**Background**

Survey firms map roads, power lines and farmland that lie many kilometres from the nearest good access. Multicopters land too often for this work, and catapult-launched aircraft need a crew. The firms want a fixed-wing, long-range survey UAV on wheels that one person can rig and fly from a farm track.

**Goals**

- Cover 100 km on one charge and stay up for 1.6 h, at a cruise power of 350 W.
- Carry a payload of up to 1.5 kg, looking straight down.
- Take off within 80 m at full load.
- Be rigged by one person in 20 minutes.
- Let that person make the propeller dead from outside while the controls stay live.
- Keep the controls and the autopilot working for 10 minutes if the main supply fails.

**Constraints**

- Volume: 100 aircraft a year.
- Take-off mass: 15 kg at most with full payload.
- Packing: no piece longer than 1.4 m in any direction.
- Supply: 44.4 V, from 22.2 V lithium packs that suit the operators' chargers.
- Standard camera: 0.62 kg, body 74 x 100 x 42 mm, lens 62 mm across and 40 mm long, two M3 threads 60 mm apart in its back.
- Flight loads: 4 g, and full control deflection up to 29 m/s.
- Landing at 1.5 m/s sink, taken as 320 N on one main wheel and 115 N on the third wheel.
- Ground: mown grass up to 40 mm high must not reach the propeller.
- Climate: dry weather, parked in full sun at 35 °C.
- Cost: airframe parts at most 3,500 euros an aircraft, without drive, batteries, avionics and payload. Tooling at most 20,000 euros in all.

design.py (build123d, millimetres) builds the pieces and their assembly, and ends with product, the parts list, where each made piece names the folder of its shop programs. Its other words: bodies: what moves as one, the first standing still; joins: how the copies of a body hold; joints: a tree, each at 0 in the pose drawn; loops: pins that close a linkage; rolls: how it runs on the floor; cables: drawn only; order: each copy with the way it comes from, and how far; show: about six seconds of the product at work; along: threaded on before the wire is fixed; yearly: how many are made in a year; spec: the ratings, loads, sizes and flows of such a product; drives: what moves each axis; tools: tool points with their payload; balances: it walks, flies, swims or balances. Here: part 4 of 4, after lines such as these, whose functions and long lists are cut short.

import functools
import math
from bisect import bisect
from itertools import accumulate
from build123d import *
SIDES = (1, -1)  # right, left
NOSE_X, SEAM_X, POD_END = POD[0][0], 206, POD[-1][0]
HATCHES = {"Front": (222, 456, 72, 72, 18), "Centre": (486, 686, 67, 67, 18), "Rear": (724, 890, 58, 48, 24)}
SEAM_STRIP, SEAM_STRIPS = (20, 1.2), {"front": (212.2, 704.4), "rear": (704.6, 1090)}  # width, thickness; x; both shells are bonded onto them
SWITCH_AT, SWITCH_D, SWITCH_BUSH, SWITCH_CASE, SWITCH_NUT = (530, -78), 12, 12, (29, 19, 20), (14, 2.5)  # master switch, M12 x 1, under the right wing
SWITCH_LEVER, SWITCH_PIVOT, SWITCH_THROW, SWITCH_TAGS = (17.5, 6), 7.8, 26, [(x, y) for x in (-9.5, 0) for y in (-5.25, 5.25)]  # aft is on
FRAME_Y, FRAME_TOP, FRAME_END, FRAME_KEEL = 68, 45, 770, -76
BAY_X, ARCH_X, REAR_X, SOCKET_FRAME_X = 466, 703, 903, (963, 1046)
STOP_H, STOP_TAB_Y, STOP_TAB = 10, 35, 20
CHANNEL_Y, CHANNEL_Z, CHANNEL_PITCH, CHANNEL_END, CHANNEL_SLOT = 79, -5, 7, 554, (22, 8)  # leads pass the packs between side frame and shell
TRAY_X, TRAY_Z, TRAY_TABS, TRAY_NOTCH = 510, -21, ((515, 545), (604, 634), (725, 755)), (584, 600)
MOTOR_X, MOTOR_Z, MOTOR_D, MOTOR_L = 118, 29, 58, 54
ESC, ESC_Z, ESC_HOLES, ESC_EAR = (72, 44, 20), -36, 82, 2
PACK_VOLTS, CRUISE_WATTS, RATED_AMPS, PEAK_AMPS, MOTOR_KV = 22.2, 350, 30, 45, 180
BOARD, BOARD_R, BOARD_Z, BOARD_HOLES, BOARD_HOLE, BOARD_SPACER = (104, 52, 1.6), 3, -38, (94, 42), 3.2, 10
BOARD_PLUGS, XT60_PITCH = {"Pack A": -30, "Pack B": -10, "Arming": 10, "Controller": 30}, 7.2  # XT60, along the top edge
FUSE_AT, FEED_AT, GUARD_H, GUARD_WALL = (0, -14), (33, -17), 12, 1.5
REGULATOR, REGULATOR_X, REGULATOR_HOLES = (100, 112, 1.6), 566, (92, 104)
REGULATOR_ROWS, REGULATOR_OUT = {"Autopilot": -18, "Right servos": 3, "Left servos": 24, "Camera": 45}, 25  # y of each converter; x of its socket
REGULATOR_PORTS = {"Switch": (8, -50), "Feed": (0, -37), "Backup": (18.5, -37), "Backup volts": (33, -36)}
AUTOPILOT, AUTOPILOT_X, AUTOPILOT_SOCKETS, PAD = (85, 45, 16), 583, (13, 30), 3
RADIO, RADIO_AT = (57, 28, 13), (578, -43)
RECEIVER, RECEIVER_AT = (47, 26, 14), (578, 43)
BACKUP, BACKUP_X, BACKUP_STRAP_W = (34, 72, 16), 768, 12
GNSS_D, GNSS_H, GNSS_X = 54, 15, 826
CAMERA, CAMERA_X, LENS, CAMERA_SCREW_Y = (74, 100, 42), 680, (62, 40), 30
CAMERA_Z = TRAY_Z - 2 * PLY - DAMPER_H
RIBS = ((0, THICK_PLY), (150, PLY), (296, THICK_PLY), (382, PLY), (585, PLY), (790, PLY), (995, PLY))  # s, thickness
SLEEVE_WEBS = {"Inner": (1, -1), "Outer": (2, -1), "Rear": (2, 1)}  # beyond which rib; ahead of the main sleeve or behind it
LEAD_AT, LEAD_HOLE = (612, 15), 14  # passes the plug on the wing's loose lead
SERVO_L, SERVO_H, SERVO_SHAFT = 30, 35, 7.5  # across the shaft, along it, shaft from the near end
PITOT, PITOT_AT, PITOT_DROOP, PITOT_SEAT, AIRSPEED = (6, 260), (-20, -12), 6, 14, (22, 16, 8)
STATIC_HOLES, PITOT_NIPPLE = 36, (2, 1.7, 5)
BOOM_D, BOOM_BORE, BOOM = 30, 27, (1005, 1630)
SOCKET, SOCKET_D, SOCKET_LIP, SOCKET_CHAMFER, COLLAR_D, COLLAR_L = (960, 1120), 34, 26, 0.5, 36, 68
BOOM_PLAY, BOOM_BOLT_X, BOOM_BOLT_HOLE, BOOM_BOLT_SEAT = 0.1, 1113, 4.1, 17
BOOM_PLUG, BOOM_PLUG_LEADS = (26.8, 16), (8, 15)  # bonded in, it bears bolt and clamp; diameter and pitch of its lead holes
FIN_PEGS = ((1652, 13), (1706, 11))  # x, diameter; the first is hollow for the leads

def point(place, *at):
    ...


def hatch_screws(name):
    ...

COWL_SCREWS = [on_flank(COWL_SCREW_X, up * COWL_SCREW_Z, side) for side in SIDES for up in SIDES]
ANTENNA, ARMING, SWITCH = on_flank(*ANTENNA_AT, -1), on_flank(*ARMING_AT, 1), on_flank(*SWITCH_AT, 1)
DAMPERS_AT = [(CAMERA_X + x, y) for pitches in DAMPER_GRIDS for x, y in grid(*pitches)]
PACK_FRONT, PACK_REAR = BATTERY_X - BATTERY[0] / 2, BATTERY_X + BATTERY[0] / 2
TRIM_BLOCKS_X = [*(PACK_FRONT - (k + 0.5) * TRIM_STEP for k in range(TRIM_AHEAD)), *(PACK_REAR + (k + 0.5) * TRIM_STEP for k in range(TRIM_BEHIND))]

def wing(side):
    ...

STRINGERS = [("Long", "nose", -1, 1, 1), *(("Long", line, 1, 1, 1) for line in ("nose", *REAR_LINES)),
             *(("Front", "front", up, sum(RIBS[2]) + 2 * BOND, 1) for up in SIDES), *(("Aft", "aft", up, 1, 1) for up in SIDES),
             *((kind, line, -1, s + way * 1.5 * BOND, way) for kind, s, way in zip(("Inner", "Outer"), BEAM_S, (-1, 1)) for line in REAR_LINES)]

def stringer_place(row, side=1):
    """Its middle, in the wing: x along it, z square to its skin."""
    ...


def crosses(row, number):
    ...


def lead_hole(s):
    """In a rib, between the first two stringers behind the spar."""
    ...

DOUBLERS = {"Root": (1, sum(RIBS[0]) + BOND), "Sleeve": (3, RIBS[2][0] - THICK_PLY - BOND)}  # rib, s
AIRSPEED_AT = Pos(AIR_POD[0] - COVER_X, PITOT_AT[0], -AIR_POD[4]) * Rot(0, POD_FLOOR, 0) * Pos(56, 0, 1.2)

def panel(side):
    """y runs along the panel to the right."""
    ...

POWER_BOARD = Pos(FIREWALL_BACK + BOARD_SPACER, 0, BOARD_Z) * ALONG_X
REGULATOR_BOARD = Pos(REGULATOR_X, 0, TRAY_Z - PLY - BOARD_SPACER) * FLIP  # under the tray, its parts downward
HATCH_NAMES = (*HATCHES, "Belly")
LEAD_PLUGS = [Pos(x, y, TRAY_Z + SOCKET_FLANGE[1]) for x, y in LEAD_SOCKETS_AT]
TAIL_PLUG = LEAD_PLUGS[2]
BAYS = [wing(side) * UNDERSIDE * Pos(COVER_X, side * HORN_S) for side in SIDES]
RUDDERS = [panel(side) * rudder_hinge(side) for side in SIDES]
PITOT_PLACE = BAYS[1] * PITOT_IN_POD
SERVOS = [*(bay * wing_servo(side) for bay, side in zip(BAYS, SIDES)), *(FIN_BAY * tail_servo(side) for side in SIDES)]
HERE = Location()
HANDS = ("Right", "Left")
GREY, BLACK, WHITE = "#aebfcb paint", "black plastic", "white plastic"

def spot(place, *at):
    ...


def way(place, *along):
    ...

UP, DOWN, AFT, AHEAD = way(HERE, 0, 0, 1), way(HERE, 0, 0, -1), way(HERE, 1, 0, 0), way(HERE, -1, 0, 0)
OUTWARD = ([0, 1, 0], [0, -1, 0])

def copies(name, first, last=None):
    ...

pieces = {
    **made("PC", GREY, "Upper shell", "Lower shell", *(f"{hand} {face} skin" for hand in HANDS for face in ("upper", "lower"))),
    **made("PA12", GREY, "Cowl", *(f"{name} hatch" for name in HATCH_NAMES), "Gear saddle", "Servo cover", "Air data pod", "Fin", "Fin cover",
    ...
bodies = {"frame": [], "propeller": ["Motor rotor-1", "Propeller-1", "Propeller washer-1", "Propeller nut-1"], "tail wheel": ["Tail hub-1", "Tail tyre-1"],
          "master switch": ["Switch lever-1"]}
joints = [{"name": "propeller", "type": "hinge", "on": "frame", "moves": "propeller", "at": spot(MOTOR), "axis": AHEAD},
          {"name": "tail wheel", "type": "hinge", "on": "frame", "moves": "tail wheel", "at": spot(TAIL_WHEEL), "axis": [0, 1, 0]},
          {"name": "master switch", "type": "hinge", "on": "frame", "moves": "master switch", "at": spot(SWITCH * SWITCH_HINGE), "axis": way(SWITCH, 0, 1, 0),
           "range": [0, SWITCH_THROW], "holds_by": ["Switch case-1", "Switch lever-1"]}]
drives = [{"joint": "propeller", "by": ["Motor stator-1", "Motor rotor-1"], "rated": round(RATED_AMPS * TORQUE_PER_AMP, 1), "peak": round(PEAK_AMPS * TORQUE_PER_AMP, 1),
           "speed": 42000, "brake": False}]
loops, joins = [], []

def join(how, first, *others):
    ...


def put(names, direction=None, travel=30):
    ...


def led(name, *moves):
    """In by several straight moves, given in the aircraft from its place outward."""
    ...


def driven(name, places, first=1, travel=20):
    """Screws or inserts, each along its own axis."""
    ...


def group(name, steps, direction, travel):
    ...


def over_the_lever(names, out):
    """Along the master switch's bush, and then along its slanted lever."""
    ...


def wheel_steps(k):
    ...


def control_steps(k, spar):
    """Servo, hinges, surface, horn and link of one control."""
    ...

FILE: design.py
def wing_steps(k):
    """The sleeves go on the joiners first, and the frame is bonded to them there: so they have the pod's pitch."""
    hand, side, n, out = HANDS[k], SIDES[k], k + 1, OUTWARD[k]
    upper, lower, hinge_spar, tip, frame, *noses = (f"{hand} {part}-1" for part in ("upper skin", "lower skin", "hinge spar", "wing tip", "servo frame", "inner nose", "outer nose"))
    ribs, spar, caps, edge = [f"Rib {i + 1}-{n}" for i in range(len(RIBS))], f"Main spar-{n}", copies("Spar cap", 2 * k + 1, 2 * k + 2), f"Edge strip-{n}"
    doublers, webs = [f"{name} doubler-{n}" for name in DOUBLERS], [f"{name} web-{n}" for name in SLEEVE_WEBS]
    up, down, aft, ahead = way(wing(side), 0, 0, 1), way(BAYS[k], 0, 0, -1), way(wing(side), 1, 0, 0), way(wing(side), -1, 0, 0)
    join("glue", spar, *ribs, *caps, *doublers, frame)
    for skin, cap in zip((upper, lower), caps):
        join("glue", skin, cap, hinge_spar, tip, edge, *noses, *ribs, *doublers, *webs)
    join("glue", lower, upper, frame)
    join("glue", hinge_spar, frame, *ribs[4:])
    join("glue", edge, *ribs[:4])
    join("glue", noses[0], *ribs[:5])
    join("glue", noses[1], *ribs[5:])
    join("glue", f"Main sleeve-{n}", *ribs[:3], *doublers, *webs)
    join("glue", f"Rear sleeve-{n}", *ribs[:2])
    join("glue", ribs[0], f"Wing stud-{n}", doublers[0])
    join("glue", ribs[1], *webs)
    join("glue", ribs[2], doublers[1])
    stringers = []
    for i, row in enumerate(STRINGERS):
        kinds = [other[0] for other in STRINGERS]
        name = f"{row[0]} stringer-{k * kinds.count(row[0]) + kinds[:i + 1].count(row[0])}"
        join("glue", name, upper if row[2] > 0 else lower, *(rib_copy for number, rib_copy in enumerate(ribs, 1) if crosses(row, number)))
        stringers.append(put(name, way(wing(side) * stringer_place(row, side), 0, 0, row[2]), 10))
    servo, surface, link = control_steps(k, hinge_spar)
    skeleton = [put(spar), put(caps[1], down, 10), put(ribs, up, 50), put(caps[0], up, 10), put(doublers, ahead, 15), put(webs, up, 50), put(f"Wing stud-{n}", out, 30),
                put([hinge_spar, edge], aft, 10), put(frame, way(wing(side), 0, 0, -1), 20), *stringers, *(put(nose, ahead, 20) for nose in noses)]
    pod = [put("Air data pod-1"), led("Airspeed sensor-1", (0, 0, 22), (-28, 6, 0), (0, 0, 35)), put("Pitot tube-1", way(PITOT_PLACE, 0, 0, -1), 25)]
    cover = [*link, *group("air data pod", pod, down, 60)] if side < 0 else [put("Servo cover-1", down, 25), *link]
    return [put(f"Main sleeve-{n}", out, 320), put(f"Rear sleeve-{n}", out, 170), *group(f"{hand.lower()} wing frame", skeleton, out, 330),
            led(f"Wing screw-{n}", (0, -side * 40, 0), (0, 0, 100)), put(lower, way(wing(side), 0, 0, -1), 30), put(upper, up, 50), put(tip, way(wing(side), 0, side, 0), 15),
            *servo, *surface, *cover, put(copies("Cover screw", 4 * k + 1, 4 * k + 4), down, 12), led(f"Lead plug-{n}", (0, 0, 15), (0, -side * 12, 0), (0, 0, 110))]


def tail_steps():
    (right_servo, right, right_link), (left_servo, left, left_link) = (control_steps(k + 2, f"{hand} tail panel-1") for k, hand in enumerate(HANDS))
    join("glue", "Tail fitting-1", "Boom-1", "Fin-1", "Right tail panel-1", "Left tail panel-1", *copies("Tail rod", 1, 4))
    join("snap", "Tail axle-1", "Axle clip-1")
    join("glue", "Boom-1", "Boom plug-1")
    join("clamp", "Boom socket-1", "Boom-1")
    steps = [put("Boom-1"), put("Boom plug-1", AHEAD, 120), put("Tail fitting-1", AFT, 70)]
    for k, side in enumerate(SIDES):
        rods, out = copies("Tail rod", 2 * k + 1, 2 * k + 2), way(panel(side), 0, side, 0)
        join("glue", f"{HANDS[k]} tail panel-1", *rods, f"Tail tip-{k + 1}")
        steps += [put(rods, out, 40), put(f"{HANDS[k]} tail panel-1", out, 190), put(f"Tail tip-{k + 1}", way(RUDDERS[k], 0, side, 0), 10)]
    fin = [put("Fin-1"), put(["Tail hub-1", "Tail tyre-1"], [0, 0, -1], 30), put("Tail axle-1", OUTWARD[1], 20), put("Axle clip-1", [-1, 0, 0], 6),
           *left_servo, *right_servo, put("Fin cover-1", OUTWARD[0], 25), put(copies("Cover screw", 9, 10), OUTWARD[0], 12)]
    return group("tail", [*steps, *group("fin", fin, DOWN, 20), *right, *left, *right_link, *left_link], AFT, 130)


def ledge_steps(name):
    k = HATCH_NAMES.index(name)
    join("press", f"{name} ledge-1", *copies("Hatch insert", 2 * k + 1, 2 * k + 2))  # knurled, and melted in
    join("glue", f"{name} ledge-1", "Lower shell-1" if name == "Belly" else "Upper shell-1")
    steps = [put(f"{name} ledge-1"), *driven("Hatch insert", hatch_screws(name), 2 * k + 1)]
    return group(f"{name.lower()} ledge", steps, UP if name == "Belly" else DOWN, 140)


def hatch_steps(name):
    cover = group("belly", [put("Belly hatch-1"), put("Camera window-1", UP, 120)], DOWN, 120) if name == "Belly" else [put(f"{name} hatch-1", UP, 50)]
    return [*cover, *driven("Hatch screw", hatch_screws(name), 2 * HATCH_NAMES.index(name) + 1)]


CROSS_PIECES = ["Gear plate-1", "Gear doubler-1", "Battery tray-1", "Bay bulkhead-1", "Avionics tray-1", "Arch bulkhead-1", "Tail deck-1"]
FORMERS = ["Firewall-1", "Bay bulkhead-1", "Rear bulkhead-1", "Socket bulkhead-1", "Neck bulkhead-1"]
for n, hand in enumerate(HANDS, 1):
    front, rear = (f"{hand} {name} seam strip-1" for name in SEAM_STRIPS)
    join("glue", f"Side frame-{n}", *CROSS_PIECES, *copies("Firewall", 1, 2), "Main guide tube-1", "Rear guide tube-1")
    join("glue", f"Tail frame-{n}", f"Side frame-{n}", "Avionics tray-1", "Tail deck-1", *FORMERS[2:])
    join("glue", front, "Upper shell-1", "Lower shell-1", "Bay bulkhead-1")
    join("glue", rear, "Upper shell-1", "Lower shell-1", *FORMERS[2:])
    join("glue", f"Battery strap-{n}", "Battery tray-1")
    join("tie", f"Battery strap-{n}", *copies("Flight battery", 1, 2))  # closed by hook and loop
    join("glue", f"Flight battery-{n}", f"Pack handle-{n}")
for name in copies("Trim block", 1, len(TRIM_BLOCKS_X)):
    join("rests", name, "Battery tray-1")
for name in copies("Damper", 1, len(DAMPERS_AT)):
    join("snap", name, "Avionics tray-1", "Camera plate-1")
join("tie", "Backup strap-1", "Avionics tray-1", "Backup battery-1")  # closed by hook and loop
join("glue", "Lower shell-1", "Upper shell-1", *FORMERS, "Arming socket-1", "Gear saddle-1")
join("glue", "Upper shell-1", *FORMERS, "Arch bulkhead-1")
join("glue", "Boom socket-1", "Socket bulkhead-1", "Neck bulkhead-1")
join("glue", "Firewall-1", "Firewall-2", "Cowl ring-1")
join("glue", "Gear plate-1", "Gear doubler-1")
join("glue", "Battery tray-1", *copies("Battery stop", 1, 2))
join("glue", "Rear bulkhead-1", "Avionics tray-1", "Tail deck-1")
join("glue", "Avionics tray-1", *copies("Lead socket", 1, 3))
join("glue", "Avionics tray-1", "Autopilot pad-1", "Telemetry radio-1", "Control receiver-1", "Satellite receiver-1")  # double-sided tape that peels off
join("glue", "Autopilot pad-1", "Autopilot-1")  # double-sided tape that peels off
join("glue", "Belly hatch-1", "Camera window-1")
join("glue", "Air data pod-1", "Pitot tube-1", "Airspeed sensor-1")
join("press", "Cowl ring-1", *copies("Cowl insert", 1, 4))  # knurled, and melted in
join("press", "Gear plate-1", *copies("Tee nut", 1, 4))  # their prongs bite into the wood
join("press", "Arming socket-1", "Arming plug-1")  # held by its sprung contacts and pulled by hand
for n in (1, 2, 3):
    join("press", f"Lead socket-{n}", f"Lead plug-{n}")  # held by its sprung contacts and pulled by hand

firewall_steps = [
    put("Firewall-1"), put("Firewall-2", AFT, 10), *group("cowl ring", [put("Cowl ring-1"), *driven("Cowl insert", COWL_SCREWS)], AHEAD, 20),
    put("Speed controller-1", AHEAD), put(copies("Controller screw", 1, 2), AHEAD), put(copies("Controller nut", 1, 2), AFT),
    put(copies("Firewall washer", 1, 4), AHEAD), put(copies("Motor standoff", 1, 4), AHEAD), put(copies("Firewall washer", 5, 8), AFT), put(copies("Firewall screw", 1, 4), AFT),
    put(copies("Board spacer", 1, 4), AFT), put(copies("Spacer screw", 1, 4), AHEAD), put("Power board-1", AFT), put("Board guard-1", AFT), put(copies("Guard screw", 1, 4), AFT)]
tray_steps = [
    put("Avionics tray-1"), put(copies("Damper", 1, len(DAMPERS_AT)), DOWN), put(copies("Lead socket", 1, 3), UP), put(copies("Board spacer", 5, 8) + copies("Catch post", 1, 2), DOWN),
    put(copies("Tray screw", 1, 6), UP), put("Regulator board-1", DOWN), put(copies("Board screw", 1, 4), DOWN)]
skeleton_steps = [
    put("Side frame-2"), *group("gear plate", [put("Gear plate-1"), put("Gear doubler-1", DOWN), put(copies("Tee nut", 1, 4), UP)], OUTWARD[0], 10),
    *group("battery tray", [put("Battery tray-1"), put(copies("Battery stop", 1, 2), UP)], OUTWARD[0], 10), *group("avionics tray", tray_steps, OUTWARD[0], 10),
    put("Arch bulkhead-1", OUTWARD[0], 30), put("Tail deck-1", OUTWARD[0], 10), put("Side frame-1", OUTWARD[0], 30), put("Bay bulkhead-1", AHEAD, 270),
    put("Rear bulkhead-1", AFT, 10), put("Tail frame-2", OUTWARD[1], 30),
    *group("socket", [put("Boom socket-1"), put("Neck bulkhead-1", AHEAD, 100), put("Socket bulkhead-1", AHEAD, 15)], OUTWARD[0], 40), put("Tail frame-1", OUTWARD[0], 40),
    *group("firewall", firewall_steps, AHEAD, 30), *(put(f"{hand} {name} seam strip-1", out, 10) for hand, out in zip(HANDS, OUTWARD) for name in SEAM_STRIPS),
    *({"put": [name], "in_place": "threaded"} for name in copies("Battery strap", 1, 2))]
order = [
    put("Lower shell-1"), *ledge_steps("Belly"), put("Antenna jack-1", way(ANTENNA, 0, 0, -1), 15), put("Antenna nut-1", way(ANTENNA, 0, 0, 1), 15),
    over_the_lever(["Switch case-1", "Switch lever-1"], -1), over_the_lever(["Switch nut-1"], 1), *group("skeleton", skeleton_steps, UP, 130),
    *group("upper shell", [put("Upper shell-1"), *(step for name in HATCHES for step in ledge_steps(name))], UP, 100),
    put(["Main guide tube-1", "Rear guide tube-1"], OUTWARD[0], 190), put("Arming socket-1", way(ARMING, 0, 0, 1), 15), put("Gear saddle-1", DOWN, 60),
    *group("landing gear", [put("Gear bow-1"), *wheel_steps(0), *wheel_steps(1)], DOWN, 20), put(copies("Gear bolt", 1, 4), DOWN, 65),
    *group("motor", [put(["Motor stator-1", "Motor rotor-1"]), put("Motor plate-1", AFT, 10), put(copies("Motor screw", 1, 4), AFT, 12)], AHEAD, 20),
    put(copies("Motor plate screw", 1, 4), AHEAD, 15), put("Cowl-1", AHEAD, 200), *driven("Cowl screw", COWL_SCREWS),
    put("Autopilot pad-1", UP, 120), put(["Autopilot-1", "Telemetry radio-1", "Control receiver-1", "Backup battery-1", "Satellite receiver-1"], UP, 120),
    *group("camera", [put("Camera-1"), put("Camera plate-1", UP, 10), put(copies("Camera screw", 1, 2), UP, 12)], DOWN, 110),
    put(copies("Catch washer", 1, 2), DOWN, 10), put(copies("Catch screw", 1, 2), DOWN, 10),
    *tail_steps(), put("Boom bolt-1", UP, 45), put("Boom nut-1", DOWN, 10), put("Lead plug-3", UP, 12),
    put("Main joiner-1", OUTWARD[0], 490), put("Rear joiner-1", OUTWARD[0], 340),
    *wing_steps(0), *wing_steps(1),
    *(put(name, UP, 15) for name in copies("Trim block", 1, len(TRIM_BLOCKS_X))),
    # each pack is lowered by its handle, slid back under the bay bulkhead, and set down between the trim blocks
    *(step for n in (1, 2) for step in ({"group": f"pack {n}", "steps": [put(f"Flight battery-{n}"), put(f"Pack handle-{n}", UP, 80)]},
                                        led(f"@pack {n}", (0, 0, STOP_H + 1), (-39, 0, 0), (0, 0, 140)))),
    {"put": ["Backup strap-1"], "in_place": "threaded"},
    *(step for name in HATCH_NAMES for step in hatch_steps(name)), put("Antenna-1", way(ANTENNA, 0, 0, 1), 10),
    put("Propeller-1", AHEAD, 35), put("Propeller washer-1", AHEAD, 20), put("Propeller nut-1", AHEAD, 15), put("Arming plug-1", way(ARMING, 0, 0, 1), 12)]


def cable(d, finish, *points):
    """Through points of the airframe; it leaves each end along its first stretch."""
    points = [Vector(p) for p in points]
    steps = [(b - a).normalized() for a, b in zip(points, points[1:])]
    ways = [steps[0], *(a + b for a, b in zip(steps, steps[1:])), steps[-1]]
    return {"d": d, "finish": finish, "through": [["frame", spot(HERE, *p), way(HERE, *w)] for p, w in zip(points, ways)]}


def servo_lead(across, *points):
    """Minus, plus and signal side by side."""
    return [cable(1.3, colour, *(Vector(p) + Vector(across) * (1.35 * k) for p in points)) for k, colour in zip((-1, 0, 1), ("brown plastic", "red plastic", LEAD))]


def board_plug(name, pole):
    """Up from one pole of an XT60 on the board's top edge."""
    return [point(POWER_BOARD, BOARD_PLUGS[name] + pole * XT60_PITCH / 2, BOARD[1] / 2 + up, BOARD[2] + 2) for up in (-1, 10)]


def port(column, side, rise=12):
    """Up from one of the autopilot's sockets."""
    x, y, z = AUTOPILOT_X + (column - 2.5) * AUTOPILOT_SOCKETS[0], side * AUTOPILOT_SOCKETS[1] / 2, TRAY_Z + PAD + AUTOPILOT[2] - 4
    return [(x, y, z), (x, y, z + rise)]


def regulator_port(name, x=0, y=0):
    """Down from a socket of the regulator board."""
    at = REGULATOR_PORTS.get(name) or (REGULATOR_OUT, REGULATOR_ROWS[name])
    return [point(REGULATOR_BOARD, at[0] + x, at[1] + y, REGULATOR[2] + down) for down in (0, 20)]


def under_the_socket(k, x=0, y=0):
    return [point(LEAD_PLUGS[k], x, y, z) for z in (-33, -24)]


def up_the_notch(x, side):
    """From under the avionics tray, over radio or receiver."""
    y = side * (FRAME_Y - 4.5)
    return [(x, y, -42), (x, y, TRAY_Z), (x, y - side, -6), (x, side * 50, 3)]


def past_the_packs(side, level, start=290):
    """Outside a side frame, through the bay bulkhead, and in again behind the main guide tube."""
    y, z, end = side * CHANNEL_Y, CHANNEL_Z + level * CHANNEL_PITCH, CHANNEL_END
    return [(start, y, z), (start + 25, y, z), (BAY_X, y, z), (end - 30, y, z), (end - 14, y, z), (end - 4, y - side * 4, z), (end, y - side * 14, z)]


def to_the_autopilot(side, column, rise):
    (x, y, z), top = port(column, side, rise)
    return [((CHANNEL_END + x) / 2, side * 50, z + rise / 2), (x, side * 33, z + rise + 11), (x, y + side * 5, z + rise + 10), top, (x, y, z)]


def through_the_wing(side):
    """From its plug on the avionics tray to the last rib before the servo."""
    plug, (x, z) = LEAD_PLUGS[SIDES.index(side)], LEAD_AT
    holes = [(lead_hole(s), s + thick / 2) for s, thick in RIBS[1:5]]
    return [point(plug, 0, 0, 14), point(plug, 0, 0, 22), (x + 2, side * 62, z - 1), (x, side * 74, z), (x, side * 100, z),
            *(point(wing(side), at[0], side * s, at[1]) for at, s in holes)]


def down_the_boom(side):
    y, lead_x = 2.1 * side, FIN_PEGS[0][0]
    return [point(TAIL_PLUG, 0, y, 14), point(TAIL_PLUG, 0, y, 22), (886, 17 + y, 13), (REAR_X + 10, 12 + y, 11), (SOCKET[0] - 10, 5 * side, 2),
            *((BOOM_BOLT_X + x, side * BOOM_PLUG_LEADS[1] / 2, 0) for x in (-25, 0, 25)), (BOOM[1] - 40, y, 4), (lead_x - 12, y, 3), (lead_x, y, -9), (lead_x, y, -20)]


POLES = ((1, "red rubber"), (-1, "black rubber"))
LEAD = "#d9772b plastic"
# Rails
#   44.4 V, 45 A peak: both packs in series on the power board, 50 A fuse, shunt, arming plug, speed controller, three phases to the motor.
#     Pulling the arming plug stops the propeller; the controller brakes it electrically. 12 AWG leads, XT60 plugs.
#   44.4 V, 2.3 A peak: from ahead of the motor's fuse, by a 5 A fuse and one pole of the master switch, to the regulator board.
#     There a damping resistor, a capacitor and a clamp take the surge of switching on; each of four converters has its own fuse, diode and output clamp.
#   8.1 V, 5 A, twice: the right and the left servos, 4.1 A a side when both stall; straight to the wing's socket and the tail's, 20 AWG.
#   8.1 V, 3 A: the camera alone.
#   5 V, 3 A: the autopilot, with the current and voltage signals; from it radio, receivers and air data sensor.
#   7.4 V: the backup battery, by the master switch's other pole; a fuse and a diode each to both servo rails and to the 5 V converter.
#     It is charged on the ground, gives nothing while the packs work, and the autopilot reads its voltage and will not arm when it is low.
# Signals: the autopilot pulses the speed controller and each servo, by the wing plugs and the tail plug; each servo reads its own encoder.
# Air: one hose brings the probe's pitot pressure to the air data sensor, and one its static pressure, which the barometer there reads too.
cables = [
    *(cable(4.5, colour, *board_plug(name, pole), (230, y + 4 * pole, 22), (246, (y + end) / 2 + 4 * pole, 30), (266, end + 4 * pole, 17), (PACK_FRONT, end + 4 * pole, 14))
      for name, y, end in (("Pack A", -31, -32), ("Pack B", -8, 32)) for pole, colour in POLES),
    *(cable(4.5, colour, *board_plug("Controller", pole), (225, 34 + 4 * pole, 16), (223, 43 + 4 * pole, 30), (214, 51 + 3.6 * pole, 34), (204, 51 + 3.6 * pole, 32),
            (195, 54 + 4 * pole, 14), (195, 53 + 4 * pole, -14 - 3 * pole), (195, ESC[0] / 2, -25 - 3.6 * pole)) for pole, colour in POLES),
    *(cable(4.5, "red rubber", *board_plug("Arming", pole), (231 + 2 * pole, 20, 18 - 3 * pole), (235 + 3 * pole, 40, 14), (234 + 3.5 * pole, 56, -5),
            point(ARMING, 3.5 * pole, 0, -14), point(ARMING, 3.5 * pole, 0, -11)) for pole in SIDES),
    *(cable(4, colour, (MOTOR_X - 4, y, MOTOR_Z - 22.5), (MOTOR_X - 4, y, -2), (MOTOR_X + 12, y, -20), (160, y, -24), (SEAM_X - ESC[2], y, -24))
      for y, colour in ((-6, "red rubber"), (0, "yellow rubber"), (6, "black rubber"))),
    cable(2.5, LEAD, (196, 12, ESC_Z + ESC[1] / 2), (196, 12, 25), (209, 12, 41), (224, 20, 50), (232, 46, 46), (236, 60, 29), (243, 71, 17), (262, 78, 6),
          *past_the_packs(1, 1), *to_the_autopilot(1, 1, 22)),
    cable(3.5, "red plastic", *(point(POWER_BOARD, *FEED_AT, BOARD[2] + up) for up in (0, 12)), (242, 43, -48), (241, 57, -35), (243, 69, -24), (254, 77, -14),
          *past_the_packs(1, 0)[:3], (490, 79, -8), (520, 78, -28), (545, 72, -43), (556, 56, -62), *regulator_port("Feed")[::-1]),
    *(cable(2, "red plastic", *(point(SWITCH, x, y, -SWITCH_CASE[2] - z) for z in (12, 18)), (552, 32 + y, -72 - x),
            *regulator_port("Switch", pin)[::-1]) for (x, y), pin in zip(SWITCH_TAGS, (-8, 8, -4, 4))),
    cable(3.5, "red plastic", (BACKUP_X - BACKUP[0] / 2, 14, -13), (732, 14, -12), (708, 14, -15), (694, 21, -26), (686, 40, -28.5), (678, 56, -33), (650, 61, -56),
          (604, 50, -72), *regulator_port("Backup")[::-1]),
    cable(3, BLACK, *regulator_port("Autopilot"), (588, 40, -66), *up_the_notch(587, 1), (574, 36, 4), (556, 22, 12), *port(0, 1, 10)[::-1]),
    cable(2, BLACK, *regulator_port("Backup volts"), (598, 10, -66), (590, -50, -64), *up_the_notch(587, -1), (574, -36, 4), (556, -22, 12), *port(0, -1, 10)[::-1]),
    cable(3, "red plastic", *regulator_port("Camera"), (604, -40, -68), (626, -30, -62), (CAMERA_X - CAMERA[0] / 2, -30, -58)),
    *(lead for k, (side, hand) in enumerate(zip(SIDES, HANDS)) for lead in (
        cable(3.5, "red plastic", *regulator_port(f"{hand} servos", y=2), (604, side * 36, -70), (620, side * 54, -65), *under_the_socket(k, 2)),
        cable(3.5, "red plastic", *regulator_port(f"{hand} servos", y=-2), (606, side * 36, -78), (636, side * 58, -72), (720, side * 58, -64), (790, 12 + side * 30, -58),
              (856, 20 + side * 4, -60), *under_the_socket(2, 2, side * 2)),
        cable(3, LEAD, *port(3, side, 8), (593, side * 28, 10), *up_the_notch(596, side)[::-1], (606, side * 62, -58), (618, side * 58, -59), *under_the_socket(k, -2)))),
    *(core for k, side in enumerate(SIDES) for core in servo_lead((1, 0, 0), *through_the_wing(side), point(SERVOS[k], 2, 0, -SERVO_H - 20) + Vector(0, 0, 3.5),
                                                                  *(point(SERVOS[k], -2, 0, -SERVO_H - z) for z in (10, 0)))),
    cable(2.5, BLACK, *through_the_wing(-1),
          *(point(BAYS[1], *p) for p in ((-8, 55, 20), (-4, -5, 21), (8, -23.5, 12), (13, -24, 0), (34, -25, -14))), point(BAYS[1] * AIRSPEED_AT, 0, 0, AIRSPEED[2])),
    *(cable(3, "clear", *(point(PITOT_PLACE, side * PITOT_NIPPLE[1], 0, PITOT_SEAT + z) for z in (PITOT_NIPPLE[2], 9)),
            *(point(BAYS[1] * AIRSPEED_AT, -AIRSPEED[0] / 2 - x, side * 3.5, 4) for x in (4, 0))) for side in SIDES),
    cable(3, LEAD, *port(5, -1, 18), (630, -15, 31), (655, -15, 31), (670, -15, 8), (675, -13, -14), (695, -7.5, -28.5), (745, -7.5, -28.5), (810, 4, -42), (856, 18, -54),
          *under_the_socket(2, -2)),
    *servo_lead((0, 1, 0), *down_the_boom(1), (1658, 2, -34), *(point(SERVOS[2], -2, 0, -SERVO_H - z) for z in (8, 0))),
    *servo_lead((0, 1, 0), *down_the_boom(-1), (1657, -2, -42), *(point(SERVOS[3], -4.5, 0, -SERVO_H - z) for z in (26, 0))),
    cable(2.5, BLACK, *port(2, -1, 8), (576, -29, 12), (576, -43, 2), (576, -43, TRAY_Z + RADIO[2])),
    cable(2.5, BLACK, *port(2, 1, 8), (576, 29, 12), (576, 43, 2), (576, 43, TRAY_Z + RECEIVER[2])),
    cable(2.5, BLACK, *port(4, 1, 22), (620, 8, 35), (660, 4, 34), (680, 0, 10), (CAMERA_X, 0, -15), (CAMERA_X, 0, CAMERA_Z)),
    cable(3, BLACK, *port(4, -1, 22), (620, -8, 35), (670, -6, 32), (720, -5, 26), (810, 0, 18), (GNSS_X, 0, 4), (GNSS_X, 0, TRAY_Z + GNSS_H)),
    cable(2.5, BLACK, point(ANTENNA, 2.5, 0, -5.5), point(ANTENNA, 14, 0, -5.5), *past_the_packs(-1, -1, 400),
          (CHANNEL_END, RADIO_AT[1] - RADIO[1] / 2, CHANNEL_Z - CHANNEL_PITCH)),
]

product = {
    "name": "Fixed-wing long-range survey UAV",
    "yearly": 100,
    "pieces": pieces,
    "bodies": bodies,
    "joins": joins,
    "joints": joints,
    "loops": loops,
    "drives": drives,
    "tools": [{"on": "Camera plate-1", "at": spot(HERE, CAMERA_X, 0, CAMERA_Z - CAMERA[2]), "payload_kg": 1.5}],
    "balances": True,
    "rolls": {"along": [-1, 0, 0], "wheels": [["right wheel", "Main tyre-1"], ["left wheel", "Main tyre-2"], ["tail wheel", "Tail tyre-1"]]},
    "cables": cables,
    "order": order,
    "show": [{"move": {"master switch": SWITCH_THROW}, "seconds": 0.3},
             {"move": {"right aileron": -20, "left aileron": 15, "right ruddervator": 25, "left ruddervator": -25, "propeller": 360}, "seconds": 1.2},
             {"move": {"right aileron": 15, "left aileron": -20, "right ruddervator": -25, "left ruddervator": 25, "propeller": 1080}, "seconds": 1.4},
             {"move": {"right aileron": 0, "left aileron": 0, "right ruddervator": 15, "left ruddervator": 15, "propeller": 2160, "roll": 250}, "seconds": 1.4},
             {"move": {"right ruddervator": -20, "left ruddervator": -20, "propeller": 4680, "roll": 1200}, "seconds": 2, "steady": True}],
    "spec": {"grams": 12000, "size": [1845, 2600, None], "volts": 2 * PACK_VOLTS, "watts": CRUISE_WATTS, "run_hours": 1.6,
             # a landing at 1.5 m/s, a wing's lift at 4 g, a tail panel at full deflection and 29 m/s, static thrust, the tail wheel's share of the landing, a stalled servo;
             "loads": [{"on": "Main tyre-1", "newtons": 320, "way": [0, 0, 1]}, {"on": "Rib 5-1", "newtons": 170, "way": UP},
                       {"on": "Right tail panel-1", "newtons": 30, "way": way(panel(1), 0, 0, -1)}, {"on": "Propeller-1", "newtons": 80, "way": AHEAD},
                       {"on": "Tail tyre-1", "newtons": 115, "way": [0, 0, 1]},
                       *({"joint": drive["joint"], "newton_metres": drive["peak"]} for drive in drives[2:4])]},
}
